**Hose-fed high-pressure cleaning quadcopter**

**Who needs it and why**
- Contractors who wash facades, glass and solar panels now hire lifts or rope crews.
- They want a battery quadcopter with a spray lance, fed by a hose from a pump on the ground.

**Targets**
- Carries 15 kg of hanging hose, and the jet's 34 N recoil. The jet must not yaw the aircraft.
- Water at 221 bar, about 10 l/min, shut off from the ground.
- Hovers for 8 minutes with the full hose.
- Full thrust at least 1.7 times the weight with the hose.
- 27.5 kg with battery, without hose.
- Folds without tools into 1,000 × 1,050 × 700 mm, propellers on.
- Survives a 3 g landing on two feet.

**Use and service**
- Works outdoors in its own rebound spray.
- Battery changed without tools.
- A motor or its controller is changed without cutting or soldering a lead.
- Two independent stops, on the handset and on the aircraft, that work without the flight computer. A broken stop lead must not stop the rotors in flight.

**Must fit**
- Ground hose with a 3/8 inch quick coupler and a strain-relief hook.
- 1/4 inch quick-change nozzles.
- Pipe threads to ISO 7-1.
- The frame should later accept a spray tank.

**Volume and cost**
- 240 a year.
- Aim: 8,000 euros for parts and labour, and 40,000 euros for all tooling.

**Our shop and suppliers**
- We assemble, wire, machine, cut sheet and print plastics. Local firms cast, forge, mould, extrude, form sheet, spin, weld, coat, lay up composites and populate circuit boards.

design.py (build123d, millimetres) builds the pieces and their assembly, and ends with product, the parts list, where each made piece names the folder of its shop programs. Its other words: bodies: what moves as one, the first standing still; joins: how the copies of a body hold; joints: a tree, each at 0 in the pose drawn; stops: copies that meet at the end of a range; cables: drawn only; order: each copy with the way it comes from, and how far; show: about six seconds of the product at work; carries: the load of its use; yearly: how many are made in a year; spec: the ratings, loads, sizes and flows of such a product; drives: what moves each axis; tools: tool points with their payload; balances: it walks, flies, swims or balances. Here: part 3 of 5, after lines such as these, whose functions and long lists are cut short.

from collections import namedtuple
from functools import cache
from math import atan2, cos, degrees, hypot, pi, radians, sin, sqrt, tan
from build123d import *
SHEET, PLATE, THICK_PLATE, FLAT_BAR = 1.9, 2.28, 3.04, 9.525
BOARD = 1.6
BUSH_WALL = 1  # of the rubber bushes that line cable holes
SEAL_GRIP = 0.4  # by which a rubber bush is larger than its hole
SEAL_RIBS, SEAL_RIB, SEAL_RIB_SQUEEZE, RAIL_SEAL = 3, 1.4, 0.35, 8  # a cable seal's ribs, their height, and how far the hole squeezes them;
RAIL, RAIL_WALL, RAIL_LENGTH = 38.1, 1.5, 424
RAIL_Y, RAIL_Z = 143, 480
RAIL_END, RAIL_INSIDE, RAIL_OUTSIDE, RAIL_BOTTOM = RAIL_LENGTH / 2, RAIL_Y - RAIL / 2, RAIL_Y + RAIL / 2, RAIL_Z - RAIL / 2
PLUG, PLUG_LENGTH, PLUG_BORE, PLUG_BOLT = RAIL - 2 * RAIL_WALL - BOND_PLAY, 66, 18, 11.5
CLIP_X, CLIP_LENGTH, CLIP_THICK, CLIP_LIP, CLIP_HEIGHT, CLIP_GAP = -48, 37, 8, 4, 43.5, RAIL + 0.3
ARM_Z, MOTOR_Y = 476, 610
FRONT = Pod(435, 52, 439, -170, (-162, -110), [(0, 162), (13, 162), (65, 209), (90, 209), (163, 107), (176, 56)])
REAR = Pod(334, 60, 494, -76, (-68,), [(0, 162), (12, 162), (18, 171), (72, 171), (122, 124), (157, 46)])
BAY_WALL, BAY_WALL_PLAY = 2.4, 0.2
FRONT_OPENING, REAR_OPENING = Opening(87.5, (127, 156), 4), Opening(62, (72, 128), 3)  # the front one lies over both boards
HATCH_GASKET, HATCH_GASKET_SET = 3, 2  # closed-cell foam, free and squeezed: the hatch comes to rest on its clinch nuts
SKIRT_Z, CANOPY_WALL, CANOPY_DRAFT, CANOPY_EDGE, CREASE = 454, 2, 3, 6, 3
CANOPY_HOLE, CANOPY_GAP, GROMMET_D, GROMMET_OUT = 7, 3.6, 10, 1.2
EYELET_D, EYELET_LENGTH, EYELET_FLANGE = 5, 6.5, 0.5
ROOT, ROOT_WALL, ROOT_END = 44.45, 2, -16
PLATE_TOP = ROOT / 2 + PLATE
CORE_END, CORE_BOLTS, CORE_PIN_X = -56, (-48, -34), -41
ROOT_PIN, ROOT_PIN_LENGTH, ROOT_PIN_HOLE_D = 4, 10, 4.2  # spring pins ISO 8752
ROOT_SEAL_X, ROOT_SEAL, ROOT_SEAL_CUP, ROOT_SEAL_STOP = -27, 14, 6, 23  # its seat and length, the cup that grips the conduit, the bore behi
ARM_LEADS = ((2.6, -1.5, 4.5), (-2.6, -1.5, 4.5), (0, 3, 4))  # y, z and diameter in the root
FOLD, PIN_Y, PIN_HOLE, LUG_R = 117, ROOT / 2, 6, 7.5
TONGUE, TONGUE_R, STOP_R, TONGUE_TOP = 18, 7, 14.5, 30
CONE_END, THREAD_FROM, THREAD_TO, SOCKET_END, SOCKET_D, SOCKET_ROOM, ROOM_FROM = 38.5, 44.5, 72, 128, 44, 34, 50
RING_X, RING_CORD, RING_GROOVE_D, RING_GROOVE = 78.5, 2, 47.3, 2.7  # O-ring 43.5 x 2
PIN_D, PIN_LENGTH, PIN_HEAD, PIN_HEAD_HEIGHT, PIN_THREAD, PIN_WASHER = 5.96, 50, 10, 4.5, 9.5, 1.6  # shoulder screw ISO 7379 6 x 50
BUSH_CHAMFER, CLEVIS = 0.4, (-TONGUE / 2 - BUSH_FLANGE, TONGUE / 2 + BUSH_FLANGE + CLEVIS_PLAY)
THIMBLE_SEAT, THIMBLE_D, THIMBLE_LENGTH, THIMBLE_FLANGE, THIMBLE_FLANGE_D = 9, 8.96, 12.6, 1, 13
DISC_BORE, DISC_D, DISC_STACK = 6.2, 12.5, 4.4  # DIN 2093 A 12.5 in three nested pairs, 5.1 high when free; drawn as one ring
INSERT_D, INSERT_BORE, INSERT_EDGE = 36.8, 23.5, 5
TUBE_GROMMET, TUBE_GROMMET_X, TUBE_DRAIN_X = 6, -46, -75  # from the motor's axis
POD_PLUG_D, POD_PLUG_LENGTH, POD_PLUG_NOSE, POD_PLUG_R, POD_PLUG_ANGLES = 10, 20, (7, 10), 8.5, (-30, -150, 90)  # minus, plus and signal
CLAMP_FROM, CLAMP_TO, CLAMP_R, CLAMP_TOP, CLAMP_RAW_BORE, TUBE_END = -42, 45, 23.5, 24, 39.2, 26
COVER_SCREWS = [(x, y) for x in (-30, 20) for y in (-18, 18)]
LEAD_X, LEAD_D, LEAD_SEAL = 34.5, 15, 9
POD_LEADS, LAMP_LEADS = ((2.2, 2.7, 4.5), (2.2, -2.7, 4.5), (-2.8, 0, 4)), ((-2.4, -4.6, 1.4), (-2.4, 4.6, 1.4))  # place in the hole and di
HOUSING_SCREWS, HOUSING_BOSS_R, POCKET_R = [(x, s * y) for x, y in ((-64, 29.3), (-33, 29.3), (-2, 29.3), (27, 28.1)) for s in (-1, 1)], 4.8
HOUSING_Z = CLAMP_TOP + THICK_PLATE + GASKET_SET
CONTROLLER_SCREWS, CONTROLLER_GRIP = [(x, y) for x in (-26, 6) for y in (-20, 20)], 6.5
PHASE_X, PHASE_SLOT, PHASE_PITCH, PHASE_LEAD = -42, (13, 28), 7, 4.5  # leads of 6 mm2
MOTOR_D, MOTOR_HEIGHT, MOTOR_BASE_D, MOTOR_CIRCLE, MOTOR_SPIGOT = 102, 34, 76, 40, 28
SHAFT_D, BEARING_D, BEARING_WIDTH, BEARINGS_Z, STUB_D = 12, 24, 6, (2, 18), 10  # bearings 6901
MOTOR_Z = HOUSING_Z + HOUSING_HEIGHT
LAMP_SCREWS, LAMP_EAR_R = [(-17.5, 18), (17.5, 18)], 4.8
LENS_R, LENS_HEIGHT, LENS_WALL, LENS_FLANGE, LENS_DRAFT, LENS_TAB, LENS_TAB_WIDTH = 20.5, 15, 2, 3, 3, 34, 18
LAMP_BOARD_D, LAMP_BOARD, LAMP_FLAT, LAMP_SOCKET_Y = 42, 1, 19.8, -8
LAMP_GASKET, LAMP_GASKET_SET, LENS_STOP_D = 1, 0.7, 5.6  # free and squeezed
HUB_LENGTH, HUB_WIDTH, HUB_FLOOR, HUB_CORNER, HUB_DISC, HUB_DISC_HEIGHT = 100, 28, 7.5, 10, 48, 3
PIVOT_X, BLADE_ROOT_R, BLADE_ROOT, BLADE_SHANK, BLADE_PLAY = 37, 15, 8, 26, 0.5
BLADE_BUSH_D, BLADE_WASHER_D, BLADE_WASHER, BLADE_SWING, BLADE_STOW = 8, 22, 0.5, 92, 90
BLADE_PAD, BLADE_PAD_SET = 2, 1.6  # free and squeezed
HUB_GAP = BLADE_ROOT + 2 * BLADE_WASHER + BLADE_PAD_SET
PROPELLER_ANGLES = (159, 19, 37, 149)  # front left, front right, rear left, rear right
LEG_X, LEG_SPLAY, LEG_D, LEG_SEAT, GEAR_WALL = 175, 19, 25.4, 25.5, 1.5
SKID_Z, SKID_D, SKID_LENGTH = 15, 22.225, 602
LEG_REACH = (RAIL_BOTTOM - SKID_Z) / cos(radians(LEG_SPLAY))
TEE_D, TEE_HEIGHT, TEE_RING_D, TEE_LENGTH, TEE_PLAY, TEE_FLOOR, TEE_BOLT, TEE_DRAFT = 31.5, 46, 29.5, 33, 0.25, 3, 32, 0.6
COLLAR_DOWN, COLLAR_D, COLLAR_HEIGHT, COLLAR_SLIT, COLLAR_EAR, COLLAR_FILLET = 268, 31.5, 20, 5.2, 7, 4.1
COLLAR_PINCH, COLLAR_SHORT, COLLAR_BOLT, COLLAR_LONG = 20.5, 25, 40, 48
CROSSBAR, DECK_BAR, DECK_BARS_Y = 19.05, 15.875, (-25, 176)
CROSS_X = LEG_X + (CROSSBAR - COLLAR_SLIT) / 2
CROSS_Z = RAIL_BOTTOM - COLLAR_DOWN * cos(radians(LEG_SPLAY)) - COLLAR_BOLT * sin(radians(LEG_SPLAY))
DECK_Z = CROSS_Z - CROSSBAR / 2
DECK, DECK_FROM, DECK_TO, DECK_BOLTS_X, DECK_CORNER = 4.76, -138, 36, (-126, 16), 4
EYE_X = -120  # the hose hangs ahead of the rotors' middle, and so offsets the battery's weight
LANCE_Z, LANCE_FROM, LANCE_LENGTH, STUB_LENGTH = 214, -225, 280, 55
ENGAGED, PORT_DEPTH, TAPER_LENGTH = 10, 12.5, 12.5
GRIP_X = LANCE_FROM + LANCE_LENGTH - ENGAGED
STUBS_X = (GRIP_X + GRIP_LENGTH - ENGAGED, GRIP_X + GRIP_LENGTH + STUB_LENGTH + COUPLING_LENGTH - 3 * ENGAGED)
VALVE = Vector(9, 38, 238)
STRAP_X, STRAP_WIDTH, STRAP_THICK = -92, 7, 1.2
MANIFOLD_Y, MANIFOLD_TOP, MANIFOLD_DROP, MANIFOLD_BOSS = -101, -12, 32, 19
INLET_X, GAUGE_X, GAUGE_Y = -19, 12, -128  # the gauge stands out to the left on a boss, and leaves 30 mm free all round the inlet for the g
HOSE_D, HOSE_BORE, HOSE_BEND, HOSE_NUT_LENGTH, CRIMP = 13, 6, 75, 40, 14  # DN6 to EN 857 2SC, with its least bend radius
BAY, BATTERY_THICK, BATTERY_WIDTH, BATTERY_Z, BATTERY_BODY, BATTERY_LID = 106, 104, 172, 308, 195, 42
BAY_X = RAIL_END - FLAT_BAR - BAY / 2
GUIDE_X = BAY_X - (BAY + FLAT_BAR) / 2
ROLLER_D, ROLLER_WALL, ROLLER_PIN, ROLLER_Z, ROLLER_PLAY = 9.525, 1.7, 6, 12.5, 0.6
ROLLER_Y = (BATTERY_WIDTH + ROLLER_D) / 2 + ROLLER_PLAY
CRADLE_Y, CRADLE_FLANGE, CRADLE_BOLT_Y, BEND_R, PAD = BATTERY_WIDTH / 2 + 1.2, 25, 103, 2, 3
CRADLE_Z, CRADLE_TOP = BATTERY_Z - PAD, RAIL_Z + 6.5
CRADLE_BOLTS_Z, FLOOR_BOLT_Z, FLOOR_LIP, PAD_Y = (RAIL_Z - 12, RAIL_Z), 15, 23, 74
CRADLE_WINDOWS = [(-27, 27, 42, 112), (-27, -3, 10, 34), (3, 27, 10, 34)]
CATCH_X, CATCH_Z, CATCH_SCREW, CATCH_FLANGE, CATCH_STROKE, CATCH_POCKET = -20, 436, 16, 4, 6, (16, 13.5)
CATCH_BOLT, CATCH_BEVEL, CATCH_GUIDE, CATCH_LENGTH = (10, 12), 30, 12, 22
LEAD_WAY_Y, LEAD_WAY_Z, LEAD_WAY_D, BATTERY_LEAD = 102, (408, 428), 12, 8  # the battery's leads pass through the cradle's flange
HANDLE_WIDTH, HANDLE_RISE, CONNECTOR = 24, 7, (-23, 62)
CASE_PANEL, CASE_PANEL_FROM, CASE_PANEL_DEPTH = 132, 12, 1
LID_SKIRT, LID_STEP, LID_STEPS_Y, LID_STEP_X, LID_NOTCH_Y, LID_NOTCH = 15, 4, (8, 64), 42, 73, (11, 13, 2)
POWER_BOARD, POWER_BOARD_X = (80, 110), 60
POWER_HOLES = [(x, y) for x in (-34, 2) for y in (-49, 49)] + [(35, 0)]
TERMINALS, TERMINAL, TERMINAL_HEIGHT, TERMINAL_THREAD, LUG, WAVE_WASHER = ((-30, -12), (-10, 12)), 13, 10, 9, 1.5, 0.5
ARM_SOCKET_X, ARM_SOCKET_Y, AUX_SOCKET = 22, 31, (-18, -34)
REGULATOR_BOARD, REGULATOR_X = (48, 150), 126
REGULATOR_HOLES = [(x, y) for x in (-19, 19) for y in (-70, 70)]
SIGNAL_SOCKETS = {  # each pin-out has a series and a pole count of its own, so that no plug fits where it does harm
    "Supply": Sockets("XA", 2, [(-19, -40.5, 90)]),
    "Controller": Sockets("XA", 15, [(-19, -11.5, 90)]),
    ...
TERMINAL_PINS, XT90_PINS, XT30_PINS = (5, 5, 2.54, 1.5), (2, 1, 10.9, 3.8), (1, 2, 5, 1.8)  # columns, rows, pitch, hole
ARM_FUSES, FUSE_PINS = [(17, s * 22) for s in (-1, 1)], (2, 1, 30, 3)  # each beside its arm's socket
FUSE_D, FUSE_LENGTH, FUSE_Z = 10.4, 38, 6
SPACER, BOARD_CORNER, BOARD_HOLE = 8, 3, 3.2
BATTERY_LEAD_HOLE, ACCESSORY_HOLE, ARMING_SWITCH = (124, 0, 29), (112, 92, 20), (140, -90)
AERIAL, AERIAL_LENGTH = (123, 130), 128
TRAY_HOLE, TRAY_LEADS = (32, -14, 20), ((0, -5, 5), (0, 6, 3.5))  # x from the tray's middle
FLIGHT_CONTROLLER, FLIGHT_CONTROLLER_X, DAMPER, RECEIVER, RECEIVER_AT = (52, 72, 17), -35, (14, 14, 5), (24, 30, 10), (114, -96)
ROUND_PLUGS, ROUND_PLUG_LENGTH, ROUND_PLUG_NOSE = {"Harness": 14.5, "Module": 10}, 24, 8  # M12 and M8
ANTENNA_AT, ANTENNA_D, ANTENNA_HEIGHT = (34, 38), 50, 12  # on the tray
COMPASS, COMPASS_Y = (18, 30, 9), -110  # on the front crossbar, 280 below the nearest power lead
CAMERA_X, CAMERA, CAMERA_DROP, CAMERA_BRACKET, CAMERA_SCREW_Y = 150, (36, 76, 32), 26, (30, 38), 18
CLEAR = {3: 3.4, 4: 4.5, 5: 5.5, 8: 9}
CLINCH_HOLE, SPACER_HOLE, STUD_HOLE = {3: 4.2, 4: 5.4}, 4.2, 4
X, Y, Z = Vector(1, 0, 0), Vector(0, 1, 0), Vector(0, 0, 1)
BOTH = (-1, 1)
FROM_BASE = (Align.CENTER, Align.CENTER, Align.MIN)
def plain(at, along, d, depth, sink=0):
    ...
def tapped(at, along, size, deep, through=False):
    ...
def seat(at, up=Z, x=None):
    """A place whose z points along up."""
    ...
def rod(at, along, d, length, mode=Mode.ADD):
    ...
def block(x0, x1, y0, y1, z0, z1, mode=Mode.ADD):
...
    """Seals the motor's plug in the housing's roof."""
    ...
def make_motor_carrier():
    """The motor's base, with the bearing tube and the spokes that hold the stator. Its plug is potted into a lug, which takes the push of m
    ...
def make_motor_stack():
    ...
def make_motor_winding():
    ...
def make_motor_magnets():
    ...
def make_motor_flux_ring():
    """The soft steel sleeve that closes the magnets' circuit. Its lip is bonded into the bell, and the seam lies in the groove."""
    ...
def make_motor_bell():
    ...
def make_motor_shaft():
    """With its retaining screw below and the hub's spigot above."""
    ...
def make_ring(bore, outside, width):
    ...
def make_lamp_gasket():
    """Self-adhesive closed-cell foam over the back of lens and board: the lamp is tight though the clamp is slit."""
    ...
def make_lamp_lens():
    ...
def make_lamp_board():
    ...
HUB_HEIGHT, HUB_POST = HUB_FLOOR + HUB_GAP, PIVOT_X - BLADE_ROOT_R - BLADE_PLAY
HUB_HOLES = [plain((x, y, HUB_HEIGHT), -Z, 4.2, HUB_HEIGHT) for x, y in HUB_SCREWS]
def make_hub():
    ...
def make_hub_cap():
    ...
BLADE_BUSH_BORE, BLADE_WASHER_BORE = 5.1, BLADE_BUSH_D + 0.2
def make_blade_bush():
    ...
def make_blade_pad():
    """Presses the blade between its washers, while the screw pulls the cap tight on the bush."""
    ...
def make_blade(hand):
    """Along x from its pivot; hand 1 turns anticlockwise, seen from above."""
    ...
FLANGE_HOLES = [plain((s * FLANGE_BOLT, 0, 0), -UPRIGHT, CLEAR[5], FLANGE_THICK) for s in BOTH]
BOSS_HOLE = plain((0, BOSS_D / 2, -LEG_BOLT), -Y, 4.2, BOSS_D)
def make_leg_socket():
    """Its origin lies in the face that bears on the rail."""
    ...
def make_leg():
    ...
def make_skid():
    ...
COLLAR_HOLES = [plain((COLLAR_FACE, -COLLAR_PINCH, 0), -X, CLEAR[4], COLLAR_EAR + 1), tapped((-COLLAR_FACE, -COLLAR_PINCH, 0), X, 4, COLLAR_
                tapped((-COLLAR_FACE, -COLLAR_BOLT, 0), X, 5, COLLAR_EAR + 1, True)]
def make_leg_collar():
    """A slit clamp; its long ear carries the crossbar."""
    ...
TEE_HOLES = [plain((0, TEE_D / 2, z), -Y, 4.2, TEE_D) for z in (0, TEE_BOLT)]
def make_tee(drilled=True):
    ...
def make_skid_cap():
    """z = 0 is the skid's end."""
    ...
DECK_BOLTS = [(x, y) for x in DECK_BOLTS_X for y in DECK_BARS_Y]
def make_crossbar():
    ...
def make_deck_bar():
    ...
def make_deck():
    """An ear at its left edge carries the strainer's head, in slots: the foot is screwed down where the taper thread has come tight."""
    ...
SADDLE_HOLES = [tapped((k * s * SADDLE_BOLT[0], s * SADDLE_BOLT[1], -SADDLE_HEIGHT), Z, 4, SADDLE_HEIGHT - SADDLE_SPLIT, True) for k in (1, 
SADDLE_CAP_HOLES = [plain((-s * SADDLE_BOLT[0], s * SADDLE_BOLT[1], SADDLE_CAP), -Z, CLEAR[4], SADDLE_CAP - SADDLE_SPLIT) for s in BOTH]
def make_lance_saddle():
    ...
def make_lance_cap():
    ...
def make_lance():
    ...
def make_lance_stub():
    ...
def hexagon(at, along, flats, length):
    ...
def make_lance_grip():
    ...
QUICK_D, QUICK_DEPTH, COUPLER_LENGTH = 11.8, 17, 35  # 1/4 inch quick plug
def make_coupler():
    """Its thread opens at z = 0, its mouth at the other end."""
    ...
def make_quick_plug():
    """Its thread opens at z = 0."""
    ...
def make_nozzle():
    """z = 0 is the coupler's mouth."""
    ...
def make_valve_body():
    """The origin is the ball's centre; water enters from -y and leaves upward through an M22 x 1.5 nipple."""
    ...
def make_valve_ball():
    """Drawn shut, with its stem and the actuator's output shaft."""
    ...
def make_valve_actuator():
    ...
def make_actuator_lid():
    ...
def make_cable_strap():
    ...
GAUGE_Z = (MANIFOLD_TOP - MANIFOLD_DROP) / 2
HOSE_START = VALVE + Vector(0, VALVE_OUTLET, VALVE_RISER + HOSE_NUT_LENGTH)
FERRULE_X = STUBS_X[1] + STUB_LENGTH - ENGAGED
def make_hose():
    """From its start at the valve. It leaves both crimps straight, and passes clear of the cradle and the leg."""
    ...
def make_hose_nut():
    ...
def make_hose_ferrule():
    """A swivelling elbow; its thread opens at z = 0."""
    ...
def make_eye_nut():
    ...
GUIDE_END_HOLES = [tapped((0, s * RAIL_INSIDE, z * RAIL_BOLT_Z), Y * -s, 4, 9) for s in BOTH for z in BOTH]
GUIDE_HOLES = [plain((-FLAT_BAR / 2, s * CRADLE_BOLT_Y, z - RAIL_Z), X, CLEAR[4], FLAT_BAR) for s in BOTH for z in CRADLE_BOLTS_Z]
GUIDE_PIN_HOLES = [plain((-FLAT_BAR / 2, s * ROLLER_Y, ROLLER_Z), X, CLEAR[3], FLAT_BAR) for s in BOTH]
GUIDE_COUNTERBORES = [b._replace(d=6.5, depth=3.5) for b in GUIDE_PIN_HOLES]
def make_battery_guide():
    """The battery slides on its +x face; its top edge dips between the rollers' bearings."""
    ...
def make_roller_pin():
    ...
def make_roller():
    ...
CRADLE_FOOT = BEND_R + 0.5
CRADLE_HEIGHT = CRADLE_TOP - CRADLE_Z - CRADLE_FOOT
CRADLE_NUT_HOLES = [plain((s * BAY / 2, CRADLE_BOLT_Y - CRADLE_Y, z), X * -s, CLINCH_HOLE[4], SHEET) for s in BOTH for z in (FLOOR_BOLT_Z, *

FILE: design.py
CRADLE_LEAD_HOLES = [plain((BAY / 2, LEAD_WAY_Y - CRADLE_Y, z - CRADLE_Z), -X, LEAD_WAY_D, SHEET) for z in LEAD_WAY_Z]
CATCH_HOLES = [plain((CATCH_X + s * CATCH_SCREW, SHEET, CATCH_Z - CRADLE_Z), -Y, STUD_HOLE, SHEET) for s in BOTH]


@cache
def make_cradle_side():
    """Its inner face is y = 0; the flanges point away from the battery."""
    with BuildPart() as side:
        channel(Plane.XY.offset(CRADLE_FOOT), BAY, CRADLE_FLANGE, CRADLE_HEIGHT)
        with BuildSketch(Plane.XZ):
            for corners in CRADLE_WINDOWS:
                window(*corners, 3, Mode.ADD)
            with Locations((CATCH_X, CATCH_Z - CRADLE_Z)):
                RectangleRounded(CATCH_BOLT[0] + 1, CATCH_BOLT[1] + 1, 1)
        extrude(amount=-SHEET, mode=Mode.SUBTRACT)
        drill(CRADLE_NUT_HOLES + CRADLE_LEAD_HOLES + CATCH_HOLES)
    return side.part


FLOOR_HALF = CRADLE_Y + CRADLE_FLANGE
FLOOR_HOLES = [plain((s * (BAY / 2 + SHEET), k * CRADLE_BOLT_Y, FLOOR_BOLT_Z + SHEET), X * -s, CLEAR[4], SHEET) for s in BOTH for k in BOTH]
FLOOR_WINDOWS = [(-30, 30, -62, -8), (-30, 30, 8, 62)]


@cache
def make_cradle_floor():
    """z = 0 is its underside."""
    with BuildPart() as floor:
        channel(Plane.XZ.offset(-FLOOR_HALF), BAY + 2 * SHEET, FLOOR_LIP + SHEET, 2 * FLOOR_HALF)
        with BuildSketch():
            for corners in FLOOR_WINDOWS:
                window(*corners, 8, Mode.ADD)
        extrude(amount=SHEET, mode=Mode.SUBTRACT)
        drill(FLOOR_HOLES)
    return floor.part


@cache
def make_battery_pad():
    with BuildPart() as pad:
        with BuildSketch():
            RectangleRounded(BATTERY_THICK - 8, 18, 4)
        extrude(amount=PAD)
    return pad.part


@cache
def make_battery():
    """It has a pocket for the catch at both ends, and so is latched whichever way round it goes in."""
    with BuildPart() as case:
        with BuildSketch():
            RectangleRounded(BATTERY_THICK, BATTERY_WIDTH, 6)
        extrude(amount=BATTERY_BODY)
        chamfer(case.edges().group_by(Axis.Z)[0], 2)
        with BuildSketch(*(Plane((0, s * BATTERY_WIDTH / 2, 0), X * s, Y * -s) for s in BOTH)):
            with Locations((CATCH_X, CATCH_Z - BATTERY_Z)):
                RectangleRounded(*CATCH_POCKET, 2)
        extrude(amount=CATCH_STROKE, mode=Mode.SUBTRACT)
        with BuildSketch(*(Plane((s * BATTERY_THICK / 2, 0, 0), Y * -s, X * -s) for s in BOTH)):  # the long sides are sunk between the corner posts
            window(-CASE_PANEL / 2, CASE_PANEL / 2, CASE_PANEL_FROM, BATTERY_BODY + CASE_PANEL_FROM, 6, Mode.ADD)
        extrude(amount=CASE_PANEL_DEPTH, mode=Mode.SUBTRACT)
    return case.part


CONNECTOR_SIZE, CONNECTOR_DEPTH, POLE_Y = (20, 42), 12, 10  # anti-spark plug with two 12 mm contacts


def battery_connector():
    """Round at one end, so that it goes in one way only."""
    with BuildSketch() as section:
        Rectangle(*CONNECTOR_SIZE)
        fillet(section.vertices().group_by(Axis.Y)[-1], 9)
        fillet(section.vertices().group_by(Axis.Y)[0], 2)
    return section.sketch


@cache
def make_battery_lid():
    """Holds the management board, the charge display and the socket."""
    with BuildPart() as lid:
        with BuildSketch():
            RectangleRounded(BATTERY_THICK + 2, BATTERY_WIDTH + 2, 7)
        extrude(amount=LID_SKIRT)
        chamfer(lid.edges().group_by(Axis.Z)[-1], 0.9)
        with BuildSketch():
            RectangleRounded(BATTERY_THICK, BATTERY_WIDTH, 6)
        extrude(amount=BATTERY_LID)
        fillet(lid.edges().group_by(Axis.Z)[-1], 2.5)
        with BuildSketch(Plane.XY.offset(BATTERY_LID)):
            RectangleRounded(78, 76, 10)
        extrude(amount=-18, mode=Mode.SUBTRACT)
        with BuildSketch(Plane.XY.offset(BATTERY_LID)):  # steps in the long edges, between the corners' and the middle's bumpers
            window(LID_STEP_X, BATTERY_THICK, *LID_STEPS_Y, 3, Mode.ADD)
            mirror(about=Plane.XZ)
            mirror(about=Plane.YZ)
        extrude(amount=-LID_STEP, mode=Mode.SUBTRACT)
        with GridLocations(BATTERY_THICK + 2, 2 * LID_NOTCH_Y, 2, 2):  # for the screws that hold it on the case
            Box(2 * LID_NOTCH[2], LID_NOTCH[0], LID_NOTCH[1], align=FROM_BASE, mode=Mode.SUBTRACT)
        with BuildSketch(Plane.XY.offset(BATTERY_LID)):
            with Locations(CONNECTOR):
                add(battery_connector())
        extrude(amount=-CONNECTOR_DEPTH, mode=Mode.SUBTRACT)
        with BuildSketch(Plane.XZ.offset(BATTERY_WIDTH / 2)):
            window(-15, 15, 19, 35, 6, Mode.ADD)
        extrude(amount=-1.5, mode=Mode.SUBTRACT)
        drill([plain((CONNECTOR[0], CONNECTOR[1] + s * POLE_Y, 0), Z, 8.5, BATTERY_LID) for s in BOTH])
    return lid.part


@cache
def make_battery_handle():
    half = BATTERY_WIDTH / 2 - 4
    with BuildPart() as handle:
        with BuildSketch(Plane.YZ):
            with BuildLine():
                Polyline((-half, 2), (-half, 0), (-40, 0), (-34, 2), (34, 2), (40, 0), (half, 0), (half, 2))
                ThreePointArc((half, 2), (0, HANDLE_RISE + 3), (-half, 2))
            make_face()
        extrude(amount=HANDLE_WIDTH / 2, both=True)
    return handle.part


CONNECTOR_RISE = 10


@cache
def make_battery_plug():
    with BuildPart() as plug:
        with BuildSketch(Plane.XY.offset(-CONNECTOR_DEPTH)):
            add(battery_connector())
        extrude(amount=CONNECTOR_DEPTH + CONNECTOR_RISE)
    return plug.part


@cache
def make_catch_body():
    """A flanged latch with its spring inside; z = 0 is the flange's back, and y points down."""
    width, height = CATCH_BOLT
    with BuildPart() as body:
        with BuildSketch():
            SlotCenterToCenter(2 * CATCH_SCREW, height + 5)
            spots([(s * CATCH_SCREW, 0) for s in BOTH], 4.3)
        extrude(amount=CATCH_FLANGE)
        with BuildSketch():
            RectangleRounded(width + 4, height + 4, 2)
        extrude(amount=CATCH_LENGTH)
        Box(width + 0.1, height + 0.1, CATCH_GUIDE, align=FROM_BASE, mode=Mode.SUBTRACT)
        drill([plain((0, 0, 0), Z, 4.06, CATCH_LENGTH)])
    return body.part


@cache
def make_catch_pin():
    """The sinking battery pushes it back by its bevel; its square underside holds the battery down until the knob is pulled."""
    (width, height), tip, back = CATCH_BOLT, -SHEET - CATCH_STROKE, CATCH_GUIDE - CATCH_STROKE
    with BuildPart() as pin:
        with BuildSketch(Plane.YZ):
            Polygon((height / 2, tip), (height / 2, back), (-height / 2, back), (-height / 2, -SHEET), (CATCH_STROKE / tan(radians(CATCH_BEVEL)) - height / 2, tip), align=None)
        extrude(amount=width / 2, both=True)
        turned([(0, back), (2, back), *((r, CATCH_LENGTH + z) for r, z in ((2, 0), (6, 0), (6, 5), (9, 7), (9, 11), (0, 12)))])
    return pin.part


# ---------------------------------------------------------------- electronics

def board_outline(size, holes):
    with BuildSketch() as outline:
        RectangleRounded(*size, BOARD_CORNER)
        spots(holes, BOARD_HOLE)
    return outline.sketch


@cache
def make_distribution_board():
    with BuildPart() as board:
        with BuildSketch():
            add(board_outline(POWER_BOARD, POWER_HOLES))
            for places, (across, along, pitch, d) in ((TERMINALS, TERMINAL_PINS), ([(ARM_SOCKET_X, s * ARM_SOCKET_Y) for s in BOTH], XT90_PINS), ([AUX_SOCKET], XT30_PINS), (ARM_FUSES, FUSE_PINS)):
                with Locations(*places), GridLocations(pitch, pitch, across, along):
                    Circle(d / 2, mode=Mode.SUBTRACT)
        extrude(amount=BOARD)
    return board.part


@cache
def make_regulator_board():
    return flat(board_outline(REGULATOR_BOARD, REGULATOR_HOLES), BOARD)


@cache
def make_terminal():
    across, along, pitch, hole = TERMINAL_PINS
    with BuildPart() as terminal:
        Box(TERMINAL, TERMINAL, TERMINAL_HEIGHT, align=FROM_BASE)
        drill([plain((0, 0, TERMINAL_HEIGHT), -Z, 6, TERMINAL_THREAD)])
        with BuildSketch(), GridLocations(pitch, pitch, across, along):  # its pins are 1.13 square, and their corners cut into the holes' plating; drawn round
            Circle(hole / 2 + 0.01)
        extrude(amount=-BOARD - 1.4)
    return terminal.part


@cache
def make_arm_fuse():
    """It lies along x, on two feet with pins; z = 0 is the board's top."""
    pitch, hole = FUSE_PINS[2:]
    with BuildPart() as fuse:
        rod((-FUSE_LENGTH / 2, 0, FUSE_Z), X, FUSE_D, FUSE_LENGTH)
        for s in BOTH:
            block(s * pitch / 2 - 2.5, s * pitch / 2 + 2.5, -2.5, 2.5, 0, FUSE_Z)
            rod((s * pitch / 2, 0, 0), -Z, hole - 0.2, BOARD + 1.4)
    return fuse.part


LUG_REACH = 26


@cache
def make_lug():
    with BuildPart() as lug:
        with BuildSketch():
            Circle(6)
            Rectangle(13, 8, align=(Align.MIN, Align.CENTER))
            Circle(3.2, mode=Mode.SUBTRACT)
        extrude(amount=LUG)
        rod((12, 0, 4.2), X, 8.4, LUG_REACH - 12)
    return lug.part


Connector = namedtuple("Connector", "width thick socket nose plug")
XT90, XT30, PHASE_CONNECTOR = Connector(21, 10.5, 24, 12, 14), Connector(10.2, 5.2, 10, 6, 8), Connector(24, 9, 7, 7, 6)
SOCKET_WALL, PLUG_GRIP = 0.8, 0.02
LAMP_CONNECTOR = Connector(7.4, 5.8, 7, 5, 3)  # JST XH
SERIES_AMPS = {"XA": 3, "ZE": 2}


def signal_connector(name):
    series, poles, _ = SIGNAL_SOCKETS[name]
    return {"XA": Connector(2.5 * poles + 2.5, 6.4, 7.6, 5, 2.4), "ZE": Connector(1.5 * poles + 3, 5.8, 7, 5, 2)}[series]  # JST XA and ZE, which latch; the latch is left off


def keyed(kind, less):
    """A connector's section; two bevelled corners key it."""
    with BuildSketch() as section:
        Rectangle(kind.width - 2 * less, kind.thick - 2 * less)
        chamfer(section.vertices().group_by(Axis.X)[0], (kind.thick - 2 * less) / 4)
    return section.sketch


@cache
def make_socket(kind):
    with BuildPart() as socket:
        extrude(keyed(kind, 0), kind.socket)
        with BuildSketch(Plane.XY.offset(kind.socket)):
            add(keyed(kind, SOCKET_WALL))
        extrude(amount=-kind.nose, mode=Mode.SUBTRACT)
    return socket.part


@cache
def make_plug(kind):
    """In its socket's frame."""
    with BuildPart() as plug:
        with BuildSketch(Plane.XY.offset(kind.socket)):
            add(keyed(kind, 0))
        extrude(amount=kind.plug)
        with BuildSketch(Plane.XY.offset(kind.socket)):
            add(keyed(kind, SOCKET_WALL - PLUG_GRIP))
        extrude(amount=-kind.nose)
    return plug.part


@cache
def make_round_plug(d, length, nose):
    """z = 0 is the mouth of its socket; the nose points to -z."""
    with BuildPart() as plug:  # its key and locking ring are left off
        Cylinder(d / 2, length, align=FROM_BASE)
        chamfer(plug.edges().sort_by(Axis.Z)[-1], 1)
        rod((0, 0, 0), -Z, nose[0] + 2 * PLUG_GRIP, nose[1])
    return plug.part


@cache
def make_pod_socket():
    """In its plug's frame."""
    with BuildPart() as socket:
        rod((0, 0, 0), -Z, POD_PLUG_D, POD_PLUG_LENGTH)
        chamfer(socket.edges().sort_by(Axis.Z)[0], 1)
        drill([plain((0, 0, 0), -Z, *POD_PLUG_NOSE)])
    return socket.part


def pod_plug():
    return make_round_plug(POD_PLUG_D, POD_PLUG_LENGTH, POD_PLUG_NOSE)


def avionics_plug(name):
    return make_round_plug(ROUND_PLUGS[name], ROUND_PLUG_LENGTH, (ROUND_PLUGS[name] - 4, ROUND_PLUG_NOSE))


@cache
def make_avionics_tray():
    """The front bay's hatch, which carries the flight controller and the satellite antenna."""
    with BuildPart() as tray:
        extrude(hatch_outline(FRONT_OPENING, CLEAR[4]), SHEET)
        drill([plain((*TRAY_HOLE[:2], 0), Z, TRAY_HOLE[2], SHEET)])
    return tray.part


@cache
def make_case(length, width, height):
    """A bought module or pad."""
    with BuildPart() as case:
        with BuildSketch():
            RectangleRounded(length, width, min(length, width) / 8)
        extrude(amount=height)
        chamfer(case.edges().group_by(Axis.Z)[-1], height / 12)
    return case.part

CONTROLLER_PORTS = [plain((x * FLIGHT_CONTROLLER[0] / 2, y, FLIGHT_CONTROLLER[2] / 2), along, ROUND_PLUGS[name] - 4, ROUND_PLUG_NOSE)  # harness, receiver, satellite antenna
                    for name, x, y, along in (("Harness", 1, -22, -X), ("Module", 1, -6, -X), ("Module", 0, FLIGHT_CONTROLLER[1] / 2, -Y))]


@cache
def make_flight_controller():
    with BuildPart() as controller:
        add(make_case(*FLIGHT_CONTROLLER))
        drill(CONTROLLER_PORTS)
    return controller.part


@cache
def make_satellite_antenna():
    with BuildPart() as puck:
        Cylinder(ANTENNA_D / 2, ANTENNA_HEIGHT, align=FROM_BASE)
        fillet(puck.edges().sort_by(Axis.Z)[-1], 5)
    return puck.part


@cache
def make_aerial():
    """z = 0 bears on the plate; the whip points along z."""
    with BuildPart() as aerial:
        turned([(0, -8), (3, -8), (3, 0), (5, 0), (5, 16), (3.4, 30), (2.8, AERIAL_LENGTH - 2), (1.6, AERIAL_LENGTH), (0, AERIAL_LENGTH)])
    return aerial.part


@cache
def make_arming_switch():
    with BuildPart() as switch:
        turned([(0, -20), (5, -20), (5, -12), (6, -12), (6, 0), (7.5, 0), (7, 2), (4.5, 2), (4.5, 3.5), (0, 3.5)])
    return switch.part


CAMERA_SIDE_HOLES = [plain((x, s * (CAMERA[1] / 2 + SHEET), -CAMERA_DROP), Y * -s, CLEAR[3], SHEET) for x in (-8, 8) for s in BOTH]
CAMERA_THREADS = [tapped((b.at.X, b.at.Y + b.along.Y * SHEET, 0), b.along, 3, 7.5) for b in CAMERA_SIDE_HOLES]


@cache
def make_camera_bracket():
    """It hangs from z = 0."""
    with BuildPart() as bracket:
        channel(Plane((CAMERA_BRACKET[0] / 2, 0, 0), Y, -X), CAMERA[1] + 2 * SHEET, CAMERA_BRACKET[1], CAMERA_BRACKET[0])
        drill([*CAMERA_SIDE_HOLES, *(plain((0, s * CAMERA_SCREW_Y, 0), -Z, CLEAR[4], SHEET) for s in BOTH)])
    return bracket.part


@cache
def make_camera():
    with BuildPart() as camera:
        Box(*CAMERA)
        fillet(camera.edges().filter_by(Axis.Y), 4)
        for y, d, length in ((0, 18, 8), (-25, 16, 3), (25, 16, 3)):
            rod((CAMERA[0] / 2, y, 0), X, d, length)
            drill([plain((CAMERA[0] / 2 + length, y, 0), -X, d - 4, 1)])
        drill(CAMERA_THREADS)
    return camera.part


# ---------------------------------------------------------------- standard parts

@cache
def make_screw(standard, size, length):
    tip = 0.12 * size
    shank = [(0, -length), (size / 2 - tip, -length), (size / 2, tip - length)]
    with BuildPart() as screw:
        if standard == "ISO4762":
            r, high, key = {3: 2.75, 4: 3.5, 5: 4.25}[size], size, {3: 2.5, 4: 3, 5: 4}[size]
            turned([*shank, (size / 2, 0), (r, 0), (r, 0.9 * high), (r - 0.1 * high, high), (0, high)])
        elif standard == "ISO7380":
            r, high, key = {3: 2.85, 4: 3.8, 5: 4.75, 6: 5.25, 8: 7}[size], 0.55 * size, {3: 2, 4: 2.5, 5: 3, 6: 4, 8: 5}[size]
            turned([*shank, (size / 2, 0), (r, 0), (r, 0.15 * high), (0.4 * r + 0.2, 0.99 * high), (0, 0.99 * high)])
        else:
            r, high, key = 1.12 * size, 0, 2.5
            turned([*shank, (size / 2, size / 2 - r), (r, 0), (0, 0)])
        with BuildSketch(Plane.XY.offset(high)):
            RegularPolygon(key / 2, 6, major_radius=False)
        extrude(amount=-0.35 * size, mode=Mode.SUBTRACT)
    return screw.part


@cache
def make_nut(size, flats, height, insert=0):
    with BuildPart() as nut:
        hexagon((0, 0, 0), Z, flats, height)
        if insert:
            turned([(0, height), (0.47 * flats, height), (0.4 * flats, height + insert), (0, height + insert)])
        drill([plain((0, 0, 0), Z, size, height + insert)])
    return nut.part


@cache
def make_clinch_nut(size):
    r, shank, body = size / 2, CLINCH_HOLE[size] / 2, {3: 3.15, 4: 3.95}[size]
    with BuildPart() as nut:
        turned([(r, -0.9), (shank, -0.9), (shank, 0), (body, 0), (body, r), (r, r)])
    return nut.part


@cache
def make_clinch_stud():
    with BuildPart() as stud:
        Cylinder(STUD_HOLE / 2, 12, align=FROM_BASE)
    return stud.part


@cache
def make_lock_nut(size):
    return {4: make_nut(4, 7, 3.2, 1.8), 5: make_nut(5, 8, 4.7, 1.5)}[size]


# ---------------------------------------------------------------- places

def each(places, *inner):
    """Every inner place in every outer one."""
    return [outer * at for outer in places for at in inner]


def heads(bores, proud=0):
    """Where screws that go in along the bores bear."""
    return [seat(b.at - b.along * proud, -b.along) for b in bores]


def tails(bores, proud=0):
    """The far ends of the bores, looking out."""
    return [seat(b.at + b.along * (b.depth + proud), b.along) for b in bores]


def above(points, z):
    return [Pos(x, y, z) for x, y in points]


def under(points, z):
    return [seat((x, y, z), -Z, X) for x, y in points]


def half_turn(sign):
    return Rot(0, 0, 90 - 90 * sign)


RAILS = [Pos(0, s * RAIL_Y, RAIL_Z) for s in BOTH]
RAIL_PLUGS = each(RAILS, *(half_turn(-s) * Pos(-RAIL_END, 0, 0) for s in BOTH))
CLIPS = [Pos(CLIP_X, s * RAIL_INSIDE, RAIL_Z) * half_turn(-s) for s in BOTH]
GUIDES = [Pos(BAY_X, 0, RAIL_Z) * half_turn(-s) * Pos(GUIDE_X - BAY_X, 0, 0) for s in BOTH]
CRADLE_SIDES = [Pos(BAY_X, 0, CRADLE_Z) * half_turn(s) * Pos(0, CRADLE_Y, 0) for s in BOTH]
FLOOR = Pos(BAY_X, 0, CRADLE_Z - SHEET)
ROLLERS = [seat((BAY_X, s * ROLLER_Y, RAIL_Z + ROLLER_Z), X) for s in BOTH]
BATTERY = Pos(BAY_X, 0, BATTERY_Z)
BATTERY_PLUG = BATTERY * Pos(*CONNECTOR, BATTERY_BODY + BATTERY_LID)
CATCH = seat((BAY_X + CATCH_X, CRADLE_Y + SHEET, CATCH_Z), Y, X)

PODS = NOSE, TAIL = [Pos(s * RAIL_END, 0, ARM_Z) * half_turn(s) for s in BOTH]
POSTS = each([NOSE], *post_places(FRONT)) + each([TAIL], *post_places(REAR))
CANOPY_GROMMETS = [place * seat(at + Z * RAIL_RISE, out) for place, pod in zip(PODS, (FRONT, REAR)) for at, out in canopy_screws(pod)]
EYELETS = each(CANOPY_GROMMETS, Pos(0, 0, -CANOPY_WALL - CANOPY_GAP))
ROOT_BOLTS = [place * at for place, pod in zip(PODS, (FRONT, REAR)) for at in above(root_bolts(pod), 0)]

Arm = namedtuple("Arm", "name pod place side angle")
ARMS = [Arm(*row, angle) for row, angle in zip((("front left", FRONT, NOSE, 1), ("front right", FRONT, NOSE, -1), ("rear left", REAR, TAIL, -1), ("rear right", REAR, TAIL, 1)), PROPELLER_ANGLES)]
HINGES = [arm.place * hinge_place(arm.pod, arm.side) for arm in ARMS]
FOLDS = [hinge * Rot(90 - 90 * arm.side, 0, 0) for hinge, arm in zip(HINGES, ARMS)]
PINS = [hinge * Pos(0, arm.side * PIN_Y, 0) for hinge, arm in zip(HINGES, ARMS)]
THIMBLES = each(FOLDS, Pos(0, PIN_Y, -CLEVIS[0]))
DISCS_END = THIMBLE_LENGTH + THIMBLE_FLANGE + DISC_STACK - CLEVIS[0]
PIN_HEADS, PIN_FEET = ([pin * seat(Z * s * (DISCS_END if arm.side == s else ROOT / 2), Z * s) for pin, arm in zip(PINS, ARMS)] for s in (1, -1))
ROOT_PINS = [arm.place * at for arm in ARMS for at in root_pins(arm.pod, arm.side)]
ROOT_SEALS = each(HINGES, Pos(ROOT_SEAL_X, 0, 0))
ROOT_BLOCKS = [hinge * Pos(x, 0, 0) for hinge, arm in zip(HINGES, ARMS) for x in arm.pod.blocks]
CLAMPS = [hinge * Pos(arm.pod.reach, 0, 0) for hinge, arm in zip(HINGES, ARMS)]
HOUSINGS = each(CLAMPS, Pos(0, 0, HOUSING_Z))
TUBE_GROMMETS = each(CLAMPS, seat(X * TUBE_GROMMET_X, X, Y))
POD_MOUTH = (TUBE_GROMMET + POD_PLUG_LENGTH) / 2
POD_CONNECTORS = [*under(POD_PLUG_PLACES[:1], POD_MOUTH), *above(POD_PLUG_PLACES[1:], POD_MOUTH)]  # minus lies the other way round, so that the poles can't be swapped
PHASE_BUSHES = each(HOUSINGS, Location((PHASE_X, 0, HOUSING_ROOM), (0, 0, 90)))
STATORS = each(CLAMPS, Pos(0, 0, MOTOR_Z))
LAMPS = each(CLAMPS, seat((CLAMP_TO, 0, 0), X, Y))
LAMP_BOARDS = each(LAMPS, Pos(0, 0, LAMP_GASKET_SET))
ROTORS = [Location(stator.position, (0, 0, arm.angle)) for stator, arm in zip(STATORS, ARMS)]
HUBS = each(ROTORS, Pos(0, 0, MOTOR_HEIGHT))
PIVOTS = each(HUBS, *(half_turn(s) * Pos(PIVOT_X, 0, HUB_FLOOR) for s in BOTH))
BLADES = each(PIVOTS, Pos(0, 0, BLADE_WASHER + BLADE_ROOT / 2))


def splayed(x, side):
    return Pos(x, side * RAIL_Y, RAIL_BOTTOM) * half_turn(side) * Rot(LEG_SPLAY, 0, 0)


LEGS = [splayed(end * LEG_X, side) for side in BOTH for end in BOTH]
TEES = each(LEGS, Pos(0, 0, -LEG_REACH))
SKIDS = [splayed(0, side) * Pos(0, 0, -LEG_REACH) for side in BOTH]
COLLARS = [splayed(end * LEG_X, side) * Pos(0, 0, -COLLAR_DOWN) * Rot(0, 90 - 90 * end * side, 0) for side in BOTH for end in BOTH]
CROSSBARS = [Location((s * CROSS_X, 0, CROSS_Z), (0, 0, 90 * s)) for s in BOTH]
DECK_BARS = [Pos(0, y, DECK_Z - DECK_BAR / 2) for y in DECK_BARS_Y]
DECK_BAR_BOLTS = [(s * CROSS_X, y) for s in BOTH for y in DECK_BARS_Y]
SADDLES = [Pos(s * CROSS_X, 0, LANCE_Z) for s in BOTH]
NOZZLE_X = LANCE_FROM + ENGAGED - COUPLER_LENGTH
QUICK_X = STUBS_X[0] + STUB_LENGTH - ENGAGED


def on_lance(x, way=1):
    return seat((x, 0, LANCE_Z), X * way, Y)


INLET = Pos(VALVE) * seat((INLET_X, MANIFOLD_Y, -MANIFOLD_DROP), -Z)
GAUGE = Pos(VALVE) * seat((GAUGE_X, GAUGE_Y, GAUGE_Z), -Y, X)

BOARD_Z = SPACER - PLATE_TOP
POWER_BOARDS = each(PODS, Pos(POWER_BOARD_X, 0, BOARD_Z))
REGULATOR = NOSE * Pos(REGULATOR_X, 0, BOARD_Z)
SPACERS = [place * at for place, pod in zip(PODS, (FRONT, REAR)) for at in above(spacer_points(pod), -PLATE_TOP)]
LUG_Z = BOARD + TERMINAL_HEIGHT
TRUNK_LUGS = [board * at * Rot(0, 0, 90 * s) for board, s in zip(POWER_BOARDS, BOTH) for at in above(TERMINALS, LUG_Z)]
BATTERY_LUGS = each(POWER_BOARDS[1:], *above(TERMINALS, LUG_Z + LUG))
ARM_SOCKETS = [arm.place * seat((POWER_BOARD_X + ARM_SOCKET_X, arm.side * ARM_SOCKET_Y, BOARD_Z + BOARD + XT90.thick / 2), Y * arm.side, X * arm.side) for arm in ARMS]
AUX_SOCKETS = each(POWER_BOARDS, Location((*AUX_SOCKET, BOARD), (0, 0, 90)))
SIGNALS = {name: (signal_connector(name), [REGULATOR * Location((x, y, BOARD), (0, 0, turn)) for x, y, turn in sockets.places]) for name, sockets in SIGNAL_SOCKETS.items()}
LAMP_SOCKETS = each(LAMP_BOARDS, *under([(0, LAMP_SOCKET_Y)], 0))
HATCH_SEATS = [place * Pos(opening.x, 0, PLATE_TOP) for place, opening in zip(PODS, (FRONT_OPENING, REAR_OPENING))]
TRAY, HATCH = each(HATCH_SEATS, Pos(0, 0, HATCH_GASKET_SET))
FRONT_WALLS, REAR_WALLS = (each([place], *(Pos(0, 0, -BAY_WALL_PLAY / 2) * Rot(turn, 0, 0) for turn in (0, 180))) for place in PODS)
DAMPERS = [(x * (FLIGHT_CONTROLLER[0] - DAMPER[0]) / 2, y * (FLIGHT_CONTROLLER[1] - DAMPER[1]) / 2) for x in BOTH for y in BOTH]
AVIONICS = TRAY * Pos(FLIGHT_CONTROLLER_X, 0, SHEET + DAMPER[2])
AVIONICS_PLUGS = each([AVIONICS], *heads(CONTROLLER_PORTS))
COMPASS_AT = Vector(-CROSS_X, COMPASS_Y, CROSS_Z + CROSSBAR / 2)
TRUNK_BUSHES, SIGNAL_BUSHES = ([place * seat(b.at, b.along, Z) for place, b in zip(PODS, BULKHEAD_CABLE_HOLES[::s])] for s in (1, -1))
RAIL_LEADS = tuple((2.5 * s, 0, ARM_LEADS[2][2]) for s in BOTH)  # the rear arms' signal leads, one over the other
AERIALS = each([NOSE], *under([(AERIAL[0], s * AERIAL[1]) for s in BOTH], -PLATE_TOP))
SWITCH = NOSE * seat((*ARMING_SWITCH, -PLATE_TOP), -Z, X)
CAMERA_MOUNT = NOSE * Pos(CAMERA_X, 0, -PLATE_TOP)


def cap_screw(size, length):
    return make_screw("ISO4762", size, length)


def button_screw(size, length):
    return make_screw("ISO7380", size, length)


def cable_bush(hole, length):
    return make_ring(hole - 2 * BUSH_WALL, hole + SEAL_GRIP, length)


def lead_grommet(hole, wall, leads):
    return make_grommet(hole + SEAL_GRIP, wall, hole + 3, 1.5, 1.5, leads)


if __name__ == "__main__":
    assembly = Compound(children=[
        RAILS[0] * make_left_rail(),  # Left rail-1
        RAILS[1] * make_right_rail(),  # Right rail-1
        *[rail * at * make_crush_tube() for rail, s in zip(RAILS, BOTH) for at in heads(crush_holes(s))],  # Crush tube
        *[at * make_rail_plug() for at in RAIL_PLUGS],  # Rail plug
        *[at * button_screw(4, 10) for at in each(RAIL_PLUGS, *heads(PLUG_CROSS_HOLES[:4], (RAIL - PLUG) / 2))],  # Plug screw
        *[at * make_tank_clip() for at in CLIPS],  # Tank clip
        *[at * button_screw(4, 45) for at in each(CLIPS, *tails(CLIP_HOLES, RAIL))],  # Clip screw
        *[at * make_battery_guide() for at in GUIDES],  # Battery guide
        *[at * button_screw(4, 45) for at in each(GUIDES[:1], *heads(GUIDE_END_HOLES, RAIL))],  # Guide screw
        *[at * make_cradle_side() for at in CRADLE_SIDES],  # Cradle side
        *[at * make_clinch_nut(4) for at in each(CRADLE_SIDES, *tails(CRADLE_NUT_HOLES))],  # Clinch nut
        *[at * lead_grommet(LEAD_WAY_D, SHEET, ((0, 0, BATTERY_LEAD),)) for at in each(CRADLE_SIDES[1:], *heads(CRADLE_LEAD_HOLES))],  # Cradle grommet
        FLOOR * make_cradle_floor(),  # Cradle floor-1
        *[at * button_screw(4, 8) for at in each([FLOOR], *heads(FLOOR_HOLES))],  # Floor screw
        *[at * make_battery_pad() for at in each([FLOOR], *(Pos(0, s * PAD_Y, SHEET) for s in BOTH))],  # Battery pad
        *[at * cap_screw(4, 14) for at in each(GUIDES[:1], *heads(GUIDE_HOLES))],  # Front cradle screw
        *[at * cap_screw(4, 25) for at in each(GUIDES[1:], *heads(GUIDE_HOLES, FLAT_BAR))],  # Rear cradle screw
        *[at * make_roller_pin() for at in ROLLERS],  # Roller pin
        *[at * make_roller() for at in ROLLERS],  # Roller
        *[at * cap_screw(3, 12) for at in each(GUIDES, *heads(GUIDE_PIN_HOLES, -GUIDE_COUNTERBORES[0].depth))],  # Roller screw
        CATCH * make_catch_body(),  # Catch body-1
        CATCH * make_catch_pin(),  # Catch pin-1
        *[at * make_clinch_stud() for at in each([CATCH], *(Pos(s * CATCH_SCREW, 0, -SHEET) for s in BOTH))],  # Catch stud
        *[at * make_lock_nut(4) for at in each([CATCH], *(Pos(s * CATCH_SCREW, 0, CATCH_FLANGE) for s in BOTH))],  # Catch nut
        BATTERY * make_battery(),  # Battery-1
        BATTERY * Pos(0, 0, BATTERY_BODY) * make_battery_lid(),  # Battery lid-1
        BATTERY * Pos(0, 0, BATTERY_BODY + BATTERY_LID) * make_battery_handle(),  # Battery handle-1
        BATTERY_PLUG * make_battery_plug(),  # Battery plug-1
        *[at * make_bulkhead() for at in PODS],  # Bulkhead
        *[at * cable_bush(BULKHEAD_CABLE_HOLES[0].d, FLAT_BAR) for at in TRUNK_BUSHES],  # Bulkhead bush
        *[at * make_slit_seal(BULKHEAD_CABLE_HOLES[0].d, RAIL_SEAL, RAIL_LEADS) for at in each(SIGNAL_BUSHES, Pos(0, 0, (FLAT_BAR - RAIL_SEAL) / 2))],  # Signal bush
        *[at * make_blanking_plug() for at in each([NOSE], *heads(BULKHEAD_CRADLE_HOLES))],  # Blanking plug
        *[at * cap_screw(5, 20) for at in each(PODS, *heads(BULKHEAD_BOLTS))],  # Bulkhead screw
        NOSE * Pos(0, 0, -PLATE_TOP) * make_front_lower_plate(),  # Front lower plate-1
        NOSE * Pos(0, 0, ROOT / 2) * make_front_upper_plate(),  # Front upper plate-1
        TAIL * Pos(0, 0, -PLATE_TOP) * make_rear_lower_plate(),  # Rear lower plate-1
        TAIL * Pos(0, 0, ROOT / 2) * make_rear_upper_plate(),  # Rear upper plate-1
        *[at * make_canopy_post() for at in POSTS],  # Canopy post
        *[at * make_wall("Front end wall") for at in FRONT_WALLS],  # Front end wall
        *[at * make_wall("Front side wall") for at in FRONT_WALLS],  # Front side wall
        *[at * make_wall("Rear end wall") for at in REAR_WALLS],  # Rear end wall
        *[at * make_wall("Rear side wall") for at in REAR_WALLS],  # Rear side wall
        *[at * button_screw(4, 10) for at in each(PODS, *heads(LOWER_EDGE_HOLES, PLATE)) + each(POSTS, *heads(POST_END_HOLES[:1], PLATE))],  # Lower plate screw
        *[at * button_screw(4, 10) for at in each(PODS, *heads(UPPER_EDGE_HOLES, PLATE)) + each(POSTS, *heads(POST_END_HOLES[1:], PLATE))],  # Upper plate screw
        NOSE * Pos(0, 0, SKIRT_Z - ARM_Z) * make_front_canopy(),  # Front canopy-1
        TAIL * Pos(0, 0, SKIRT_Z - ARM_Z) * make_rear_canopy(),  # Rear canopy-1
        *[at * make_grommet(CANOPY_HOLE, CANOPY_WALL, GROMMET_D, CANOPY_GAP - EYELET_FLANGE, GROMMET_OUT, ((0, 0, EYELET_D - 0.1),)) for at in CANOPY_GROMMETS],  # Canopy grommet
        *[at * make_eyelet() for at in EYELETS],  # Canopy eyelet
        *[at * button_screw(4, 14) for at in each(EYELETS, Pos(0, 0, EYELET_LENGTH))],  # Canopy screw
        *[at * make_front_root_tube() for at in HINGES[:2]],  # Front root tube
        *[at * make_rear_root_tube() for at in HINGES[2:]],  # Rear root tube
        *[at * make_root_block() for at in ROOT_BLOCKS],  # Root block
        *[at * make_ring(2.4, ROOT_PIN + 0.04, ROOT_PIN_LENGTH) for at in ROOT_PINS],  # Root pin
        *[at * make_root_seal() for at in ROOT_SEALS],  # Root seal
        *[at * cap_screw(4, 55) for at in each(ROOT_BOLTS, Pos(0, 0, PLATE_TOP))],  # Root bolt
        *[at * make_lock_nut(4) for at in each(ROOT_BOLTS, seat((0, 0, -PLATE_TOP), -Z))],  # Root nut
        *[at * make_hinge_root() for at in FOLDS],  # Hinge root
        *[at * cap_screw(4, 50) for at in each(HINGES[:2], *heads(core_bolts(CORE_BOLTS, ROOT)))],  # Core bolt
        *[at * make_lock_nut(4) for at in each(HINGES[:2], *tails(core_bolts(CORE_BOLTS, ROOT)))],  # Core nut
        *[at * make_hinge_pin() for at in PIN_HEADS],  # Hinge pin
        *[at * make_friction_thimble() for at in THIMBLES],  # Friction thimble
        *[at * make_ring(DISC_BORE, DISC_D, DISC_STACK) for at in each(THIMBLES, Pos(0, 0, THIMBLE_LENGTH + THIMBLE_FLANGE))],  # Friction spring
        *[at * make_ring(6.4, 12, PIN_WASHER) for at in PIN_FEET],  # Pin washer
        *[at * make_lock_nut(5) for at in each(PIN_FEET, Pos(0, 0, PIN_WASHER))],  # Pin nut
        *[at * make_hinge_socket() for at in FOLDS],  # Hinge socket
        *[at * make_hinge_bush() for at in each(PINS, *(seat(Z * s * TONGUE / 2, Z * s) for s in BOTH))],  # Hinge bush
        *[at * make_lock_sleeve() for at in HINGES],  # Lock sleeve
        *[at * make_sleeve_ring() for at in each(HINGES, seat(X * RING_X, X))],  # Sleeve ring
        *[at * make_front_arm_tube() for at in HINGES[:2]],  # Front arm tube
        *[at * make_rear_arm_tube() for at in HINGES[2:]],  # Rear arm tube
        *[at * make_tube_insert() for at in HINGES],  # Tube insert
        *[at * make_cable_liner() for at in HINGES],  # Cable liner
        *[at * cap_screw(4, 10) for at in each(HINGES, *heads(INSERT_HOLES, (SOCKET_D - INSERT_D) / 2))],  # Cross bolt
        *[at * make_tube_grommet() for at in TUBE_GROMMETS],  # Tube grommet
        *[at * make_pod_socket() for at in each(TUBE_GROMMETS, *POD_CONNECTORS[:2])],  # Pod power socket
        *[at * pod_plug() for at in each(TUBE_GROMMETS, *POD_CONNECTORS[:2])],  # Pod power plug
        *[at * make_pod_socket() for at in each(TUBE_GROMMETS, *POD_CONNECTORS[2:])],  # Pod signal socket
        *[at * pod_plug() for at in each(TUBE_GROMMETS, *POD_CONNECTORS[2:])],  # Pod signal plug
        *[at * make_motor_clamp() for at in CLAMPS],  # Motor clamp
        *[at * cap_screw(4, 16) for at in each(CLAMPS, *heads(CLAMP_PINCH_HOLES))],  # Pinch screw
        *[at * button_screw(4, 6) for at in each(CLAMPS, *heads(CLAMP_SIDE_HOLES[2:3]))],  # Anti-turn screw
        *[at * button_screw(4, 6) for at in each(CLAMPS, *heads(CLAMP_SIDE_HOLES[3:]))],  # Vent screw
        *[at * make_controller_cover() for at in each(CLAMPS, Pos(0, 0, CLAMP_TOP))],  # Controller cover
        *[at * button_screw(4, 10) for at in each(CLAMPS, *above(COVER_SCREWS, CLAMP_TOP + THICK_PLATE))],  # Cover screw
        *[at * make_slit_seal(LEAD_D, LEAD_SEAL, POD_LEADS + LAMP_LEADS) for at in each(CLAMPS, Pos(LEAD_X, 0, CLAMP_TOP + THICK_PLATE - LEAD_SEAL))],  # Lead bush
        *[at * make_phase_bush() for at in PHASE_BUSHES],  # Phase bush
        *[at * make_plug(PHASE_CONNECTOR) for at in each(PHASE_BUSHES, Pos(0, 0, -PHASE_CONNECTOR.socket))],  # Phase plug
        *[at * make_housing_gasket() for at in each(CLAMPS, Pos(0, 0, CLAMP_TOP + THICK_PLATE))],  # Housing gasket
        *[at * make_controller_housing() for at in HOUSINGS],  # Controller housing
        *[at * cap_screw(3, 10) for at in each(CLAMPS, *under(HOUSING_SCREWS, CLAMP_TOP))],  # Housing screw
        *[at * make_speed_controller() for at in each(HOUSINGS, Pos(0, 0, HOUSING_ROOM))],  # Speed controller
        *[at * button_screw(3, 10) for at in each(HOUSINGS, *under(CONTROLLER_SCREWS, HOUSING_ROOM - CONTROLLER_GRIP))],  # Controller screw
        *[at * make_screw("ISO10642", 4, 10) for at in each(HOUSINGS, *heads(HOUSING_MOTOR_HOLES, -0.12))],  # Motor screw
        *[at * make_motor_carrier() for at in STATORS],  # Motor carrier
        *[at * make_motor_stack() for at in STATORS],  # Motor stator
        *[at * make_motor_winding() for at in STATORS],  # Motor winding
        *[at * make_ring(BEARING_D - 3.8, BEARING_D, BEARING_WIDTH) for at in each(STATORS, *(Pos(0, 0, z) for z in BEARINGS_Z))],  # Motor bearing outer ring
        *[at * make_ring(SHAFT_D, BEARING_D - 3.9, BEARING_WIDTH) for at in each(ROTORS, *(Pos(0, 0, z) for z in BEARINGS_Z))],  # Motor bearing inner ring
        *[at * make_ring(SHAFT_D, 15.6, 0.5) for at in each(ROTORS, Pos(0, 0, BEARINGS_Z[0] - 0.5))],  # Motor preload washer

        *[at * make_motor_shaft() for at in ROTORS],  # Motor shaft
        *[at * make_motor_magnets() for at in ROTORS],  # Motor magnets
        *[at * make_motor_flux_ring() for at in ROTORS],  # Motor flux ring
        *[at * make_motor_bell() for at in ROTORS],  # Motor bell
        *[at * make_lamp_gasket() for at in each(LAMP_BOARDS, Pos(0, 0, -LAMP_GASKET))],  # Lamp gasket
        *[at * make_lamp_board() for at in LAMP_BOARDS],  # Lamp board
        *[at * make_socket(LAMP_CONNECTOR) for at in LAMP_SOCKETS],  # Lamp socket
        *[at * make_plug(LAMP_CONNECTOR) for at in LAMP_SOCKETS],  # Lamp plug
        *[at * make_lamp_lens() for at in LAMP_BOARDS],  # Lamp lens
        *[at * cap_screw(3, 8) for at in each(LAMP_BOARDS, *above(LAMP_SCREWS, LENS_FLANGE))],  # Lamp screw
        *[at * make_hub() for at in HUBS],  # Hub
        *[at * make_hub_cap() for at in each(HUBS, Pos(0, 0, HUB_HEIGHT))],  # Hub cap
        *[at * button_screw(4, 30) for at in each(HUBS, *heads(HUB_HOLES, THICK_PLATE))],  # Hub screw
        *[at * make_blade_bush() for at in PIVOTS],  # Blade bush
        *[at * make_ring(BLADE_WASHER_BORE, BLADE_WASHER_D, BLADE_WASHER) for at in each(PIVOTS, Pos(), Pos(0, 0, BLADE_WASHER + BLADE_ROOT))],  # Blade washer
        *[at * make_blade_pad() for at in each(PIVOTS, Pos(0, 0, HUB_GAP - BLADE_PAD_SET))],  # Blade pad
        *[at * button_screw(5, 20) for at in each(PIVOTS, Pos(0, 0, HUB_GAP + THICK_PLATE))],  # Blade screw
        *[at * make_blade(-1) for at in BLADES[:2] + BLADES[6:]],  # Clockwise blade
        *[at * make_blade(1) for at in BLADES[2:6]],  # Anticlockwise blade
        *[at * make_leg_socket() for at in LEGS],  # Leg socket
        *[at * cap_screw(5, 14) for at in each(LEGS, *tails(FLANGE_HOLES))],  # Socket screw
        *[at * make_leg() for at in LEGS],  # Leg
        *[at * button_screw(4, 40) for at in each(LEGS, *heads([BOSS_HOLE]))],  # Leg bolt
        *[at * make_lock_nut(4) for at in each(LEGS, *tails([BOSS_HOLE]))],  # Leg nut
        *[at * make_tee() for at in TEES],  # Tee
        *[at * button_screw(4, 40) for at in each(TEES, *heads(TEE_HOLES[1:]))],  # Tee bolt
        *[at * make_lock_nut(4) for at in each(TEES, *tails(TEE_HOLES[1:]))],  # Tee nut
        *[at * make_skid() for at in SKIDS],  # Skid
        *[at * button_screw(4, 35) for at in each(TEES, seat(Y * TEE_RING_D / 2, Y))],  # Skid bolt
        *[at * make_lock_nut(4) for at in each(TEES, seat(Y * -TEE_RING_D / 2, -Y))],  # Skid nut
        *[at * make_skid_cap() for at in each(SKIDS, *(seat(X * s * SKID_LENGTH / 2, X * s) for s in BOTH))],  # Skid cap
        *[at * make_leg_collar() for at in COLLARS],  # Leg collar
        *[at * cap_screw(4, 20) for at in each(COLLARS, *heads(COLLAR_HOLES[:1]))],  # Collar screw
        *[at * make_crossbar() for at in CROSSBARS],  # Crossbar
        *[at * button_screw(5, 8) for at in each(COLLARS, seat((GEAR_WALL - COLLAR_SLIT / 2, -COLLAR_BOLT, 0), X))],  # Crossbar screw
        *[at * make_deck_bar() for at in DECK_BARS],  # Deck bar
        *[at * button_screw(4, 10) for at in under(DECK_BAR_BOLTS, DECK_Z - GEAR_WALL)],  # Deck bar bolt
        *[at * make_lock_nut(4) for at in above(DECK_BAR_BOLTS, DECK_Z + GEAR_WALL)],  # Deck bar nut
        Pos(0, 0, DECK_Z) * make_deck(),  # Deck-1
        *[at * button_screw(4, 12) for at in under(DECK_BOLTS, DECK_Z - GEAR_WALL)],  # Deck bolt
        *[at * make_lock_nut(4) for at in above(DECK_BOLTS, DECK_Z + DECK)],  # Deck nut
        seat((EYE_X, 0, DECK_Z), -Z, X) * make_eye_nut(),  # Hose eye-1
        Pos(EYE_X, 0, DECK_Z + DECK) * button_screw(8, 14),  # Eye screw-1
        *[at * make_lance_saddle() for at in SADDLES],  # Lance saddle
        *[at * button_screw(4, 10) for at in each(SADDLES, *heads(SADDLE_HOLES[:2], GEAR_WALL))],  # Saddle screw
        *[at * make_lance_cap() for at in SADDLES],  # Lance cap
        *[at * cap_screw(4, 20) for at in each(SADDLES, *heads(SADDLE_CAP_HOLES))],  # Lance cap screw
        on_lance(LANCE_FROM) * make_lance(),  # Lance-1
        *[on_lance(x) * make_lance_stub() for x in STUBS_X],  # Lance stub
        on_lance(GRIP_X) * make_lance_grip(),  # Lance grip-1
        on_lance(LANCE_FROM + ENGAGED, -1) * make_coupler(),  # Nozzle coupler-1
        on_lance(STUBS_X[1] + ENGAGED, -1) * make_coupler(),  # Lance coupler-1
        on_lance(QUICK_X) * make_quick_plug(),  # Quick plug-1
        on_lance(NOZZLE_X, -1) * make_nozzle(),  # Nozzle-1
        on_lance(FERRULE_X) * make_hose_ferrule(),  # Hose ferrule-1
        Pos(HOSE_START) * make_hose(),  # Hose-1
        Pos(HOSE_START - Z * HOSE_NUT_LENGTH) * make_hose_nut(),  # Hose nut-1
        Pos(VALVE) * make_valve_body(),  # Valve body-1
        Pos(VALVE) * make_valve_ball(),  # Valve ball-1
        Pos(VALVE) * make_valve_actuator(),  # Valve actuator-1
        Pos(VALVE) * make_actuator_lid(),  # Actuator lid-1
        Pos(VALVE + X * STRAP_X) * make_cable_strap(),  # Cable tie-1
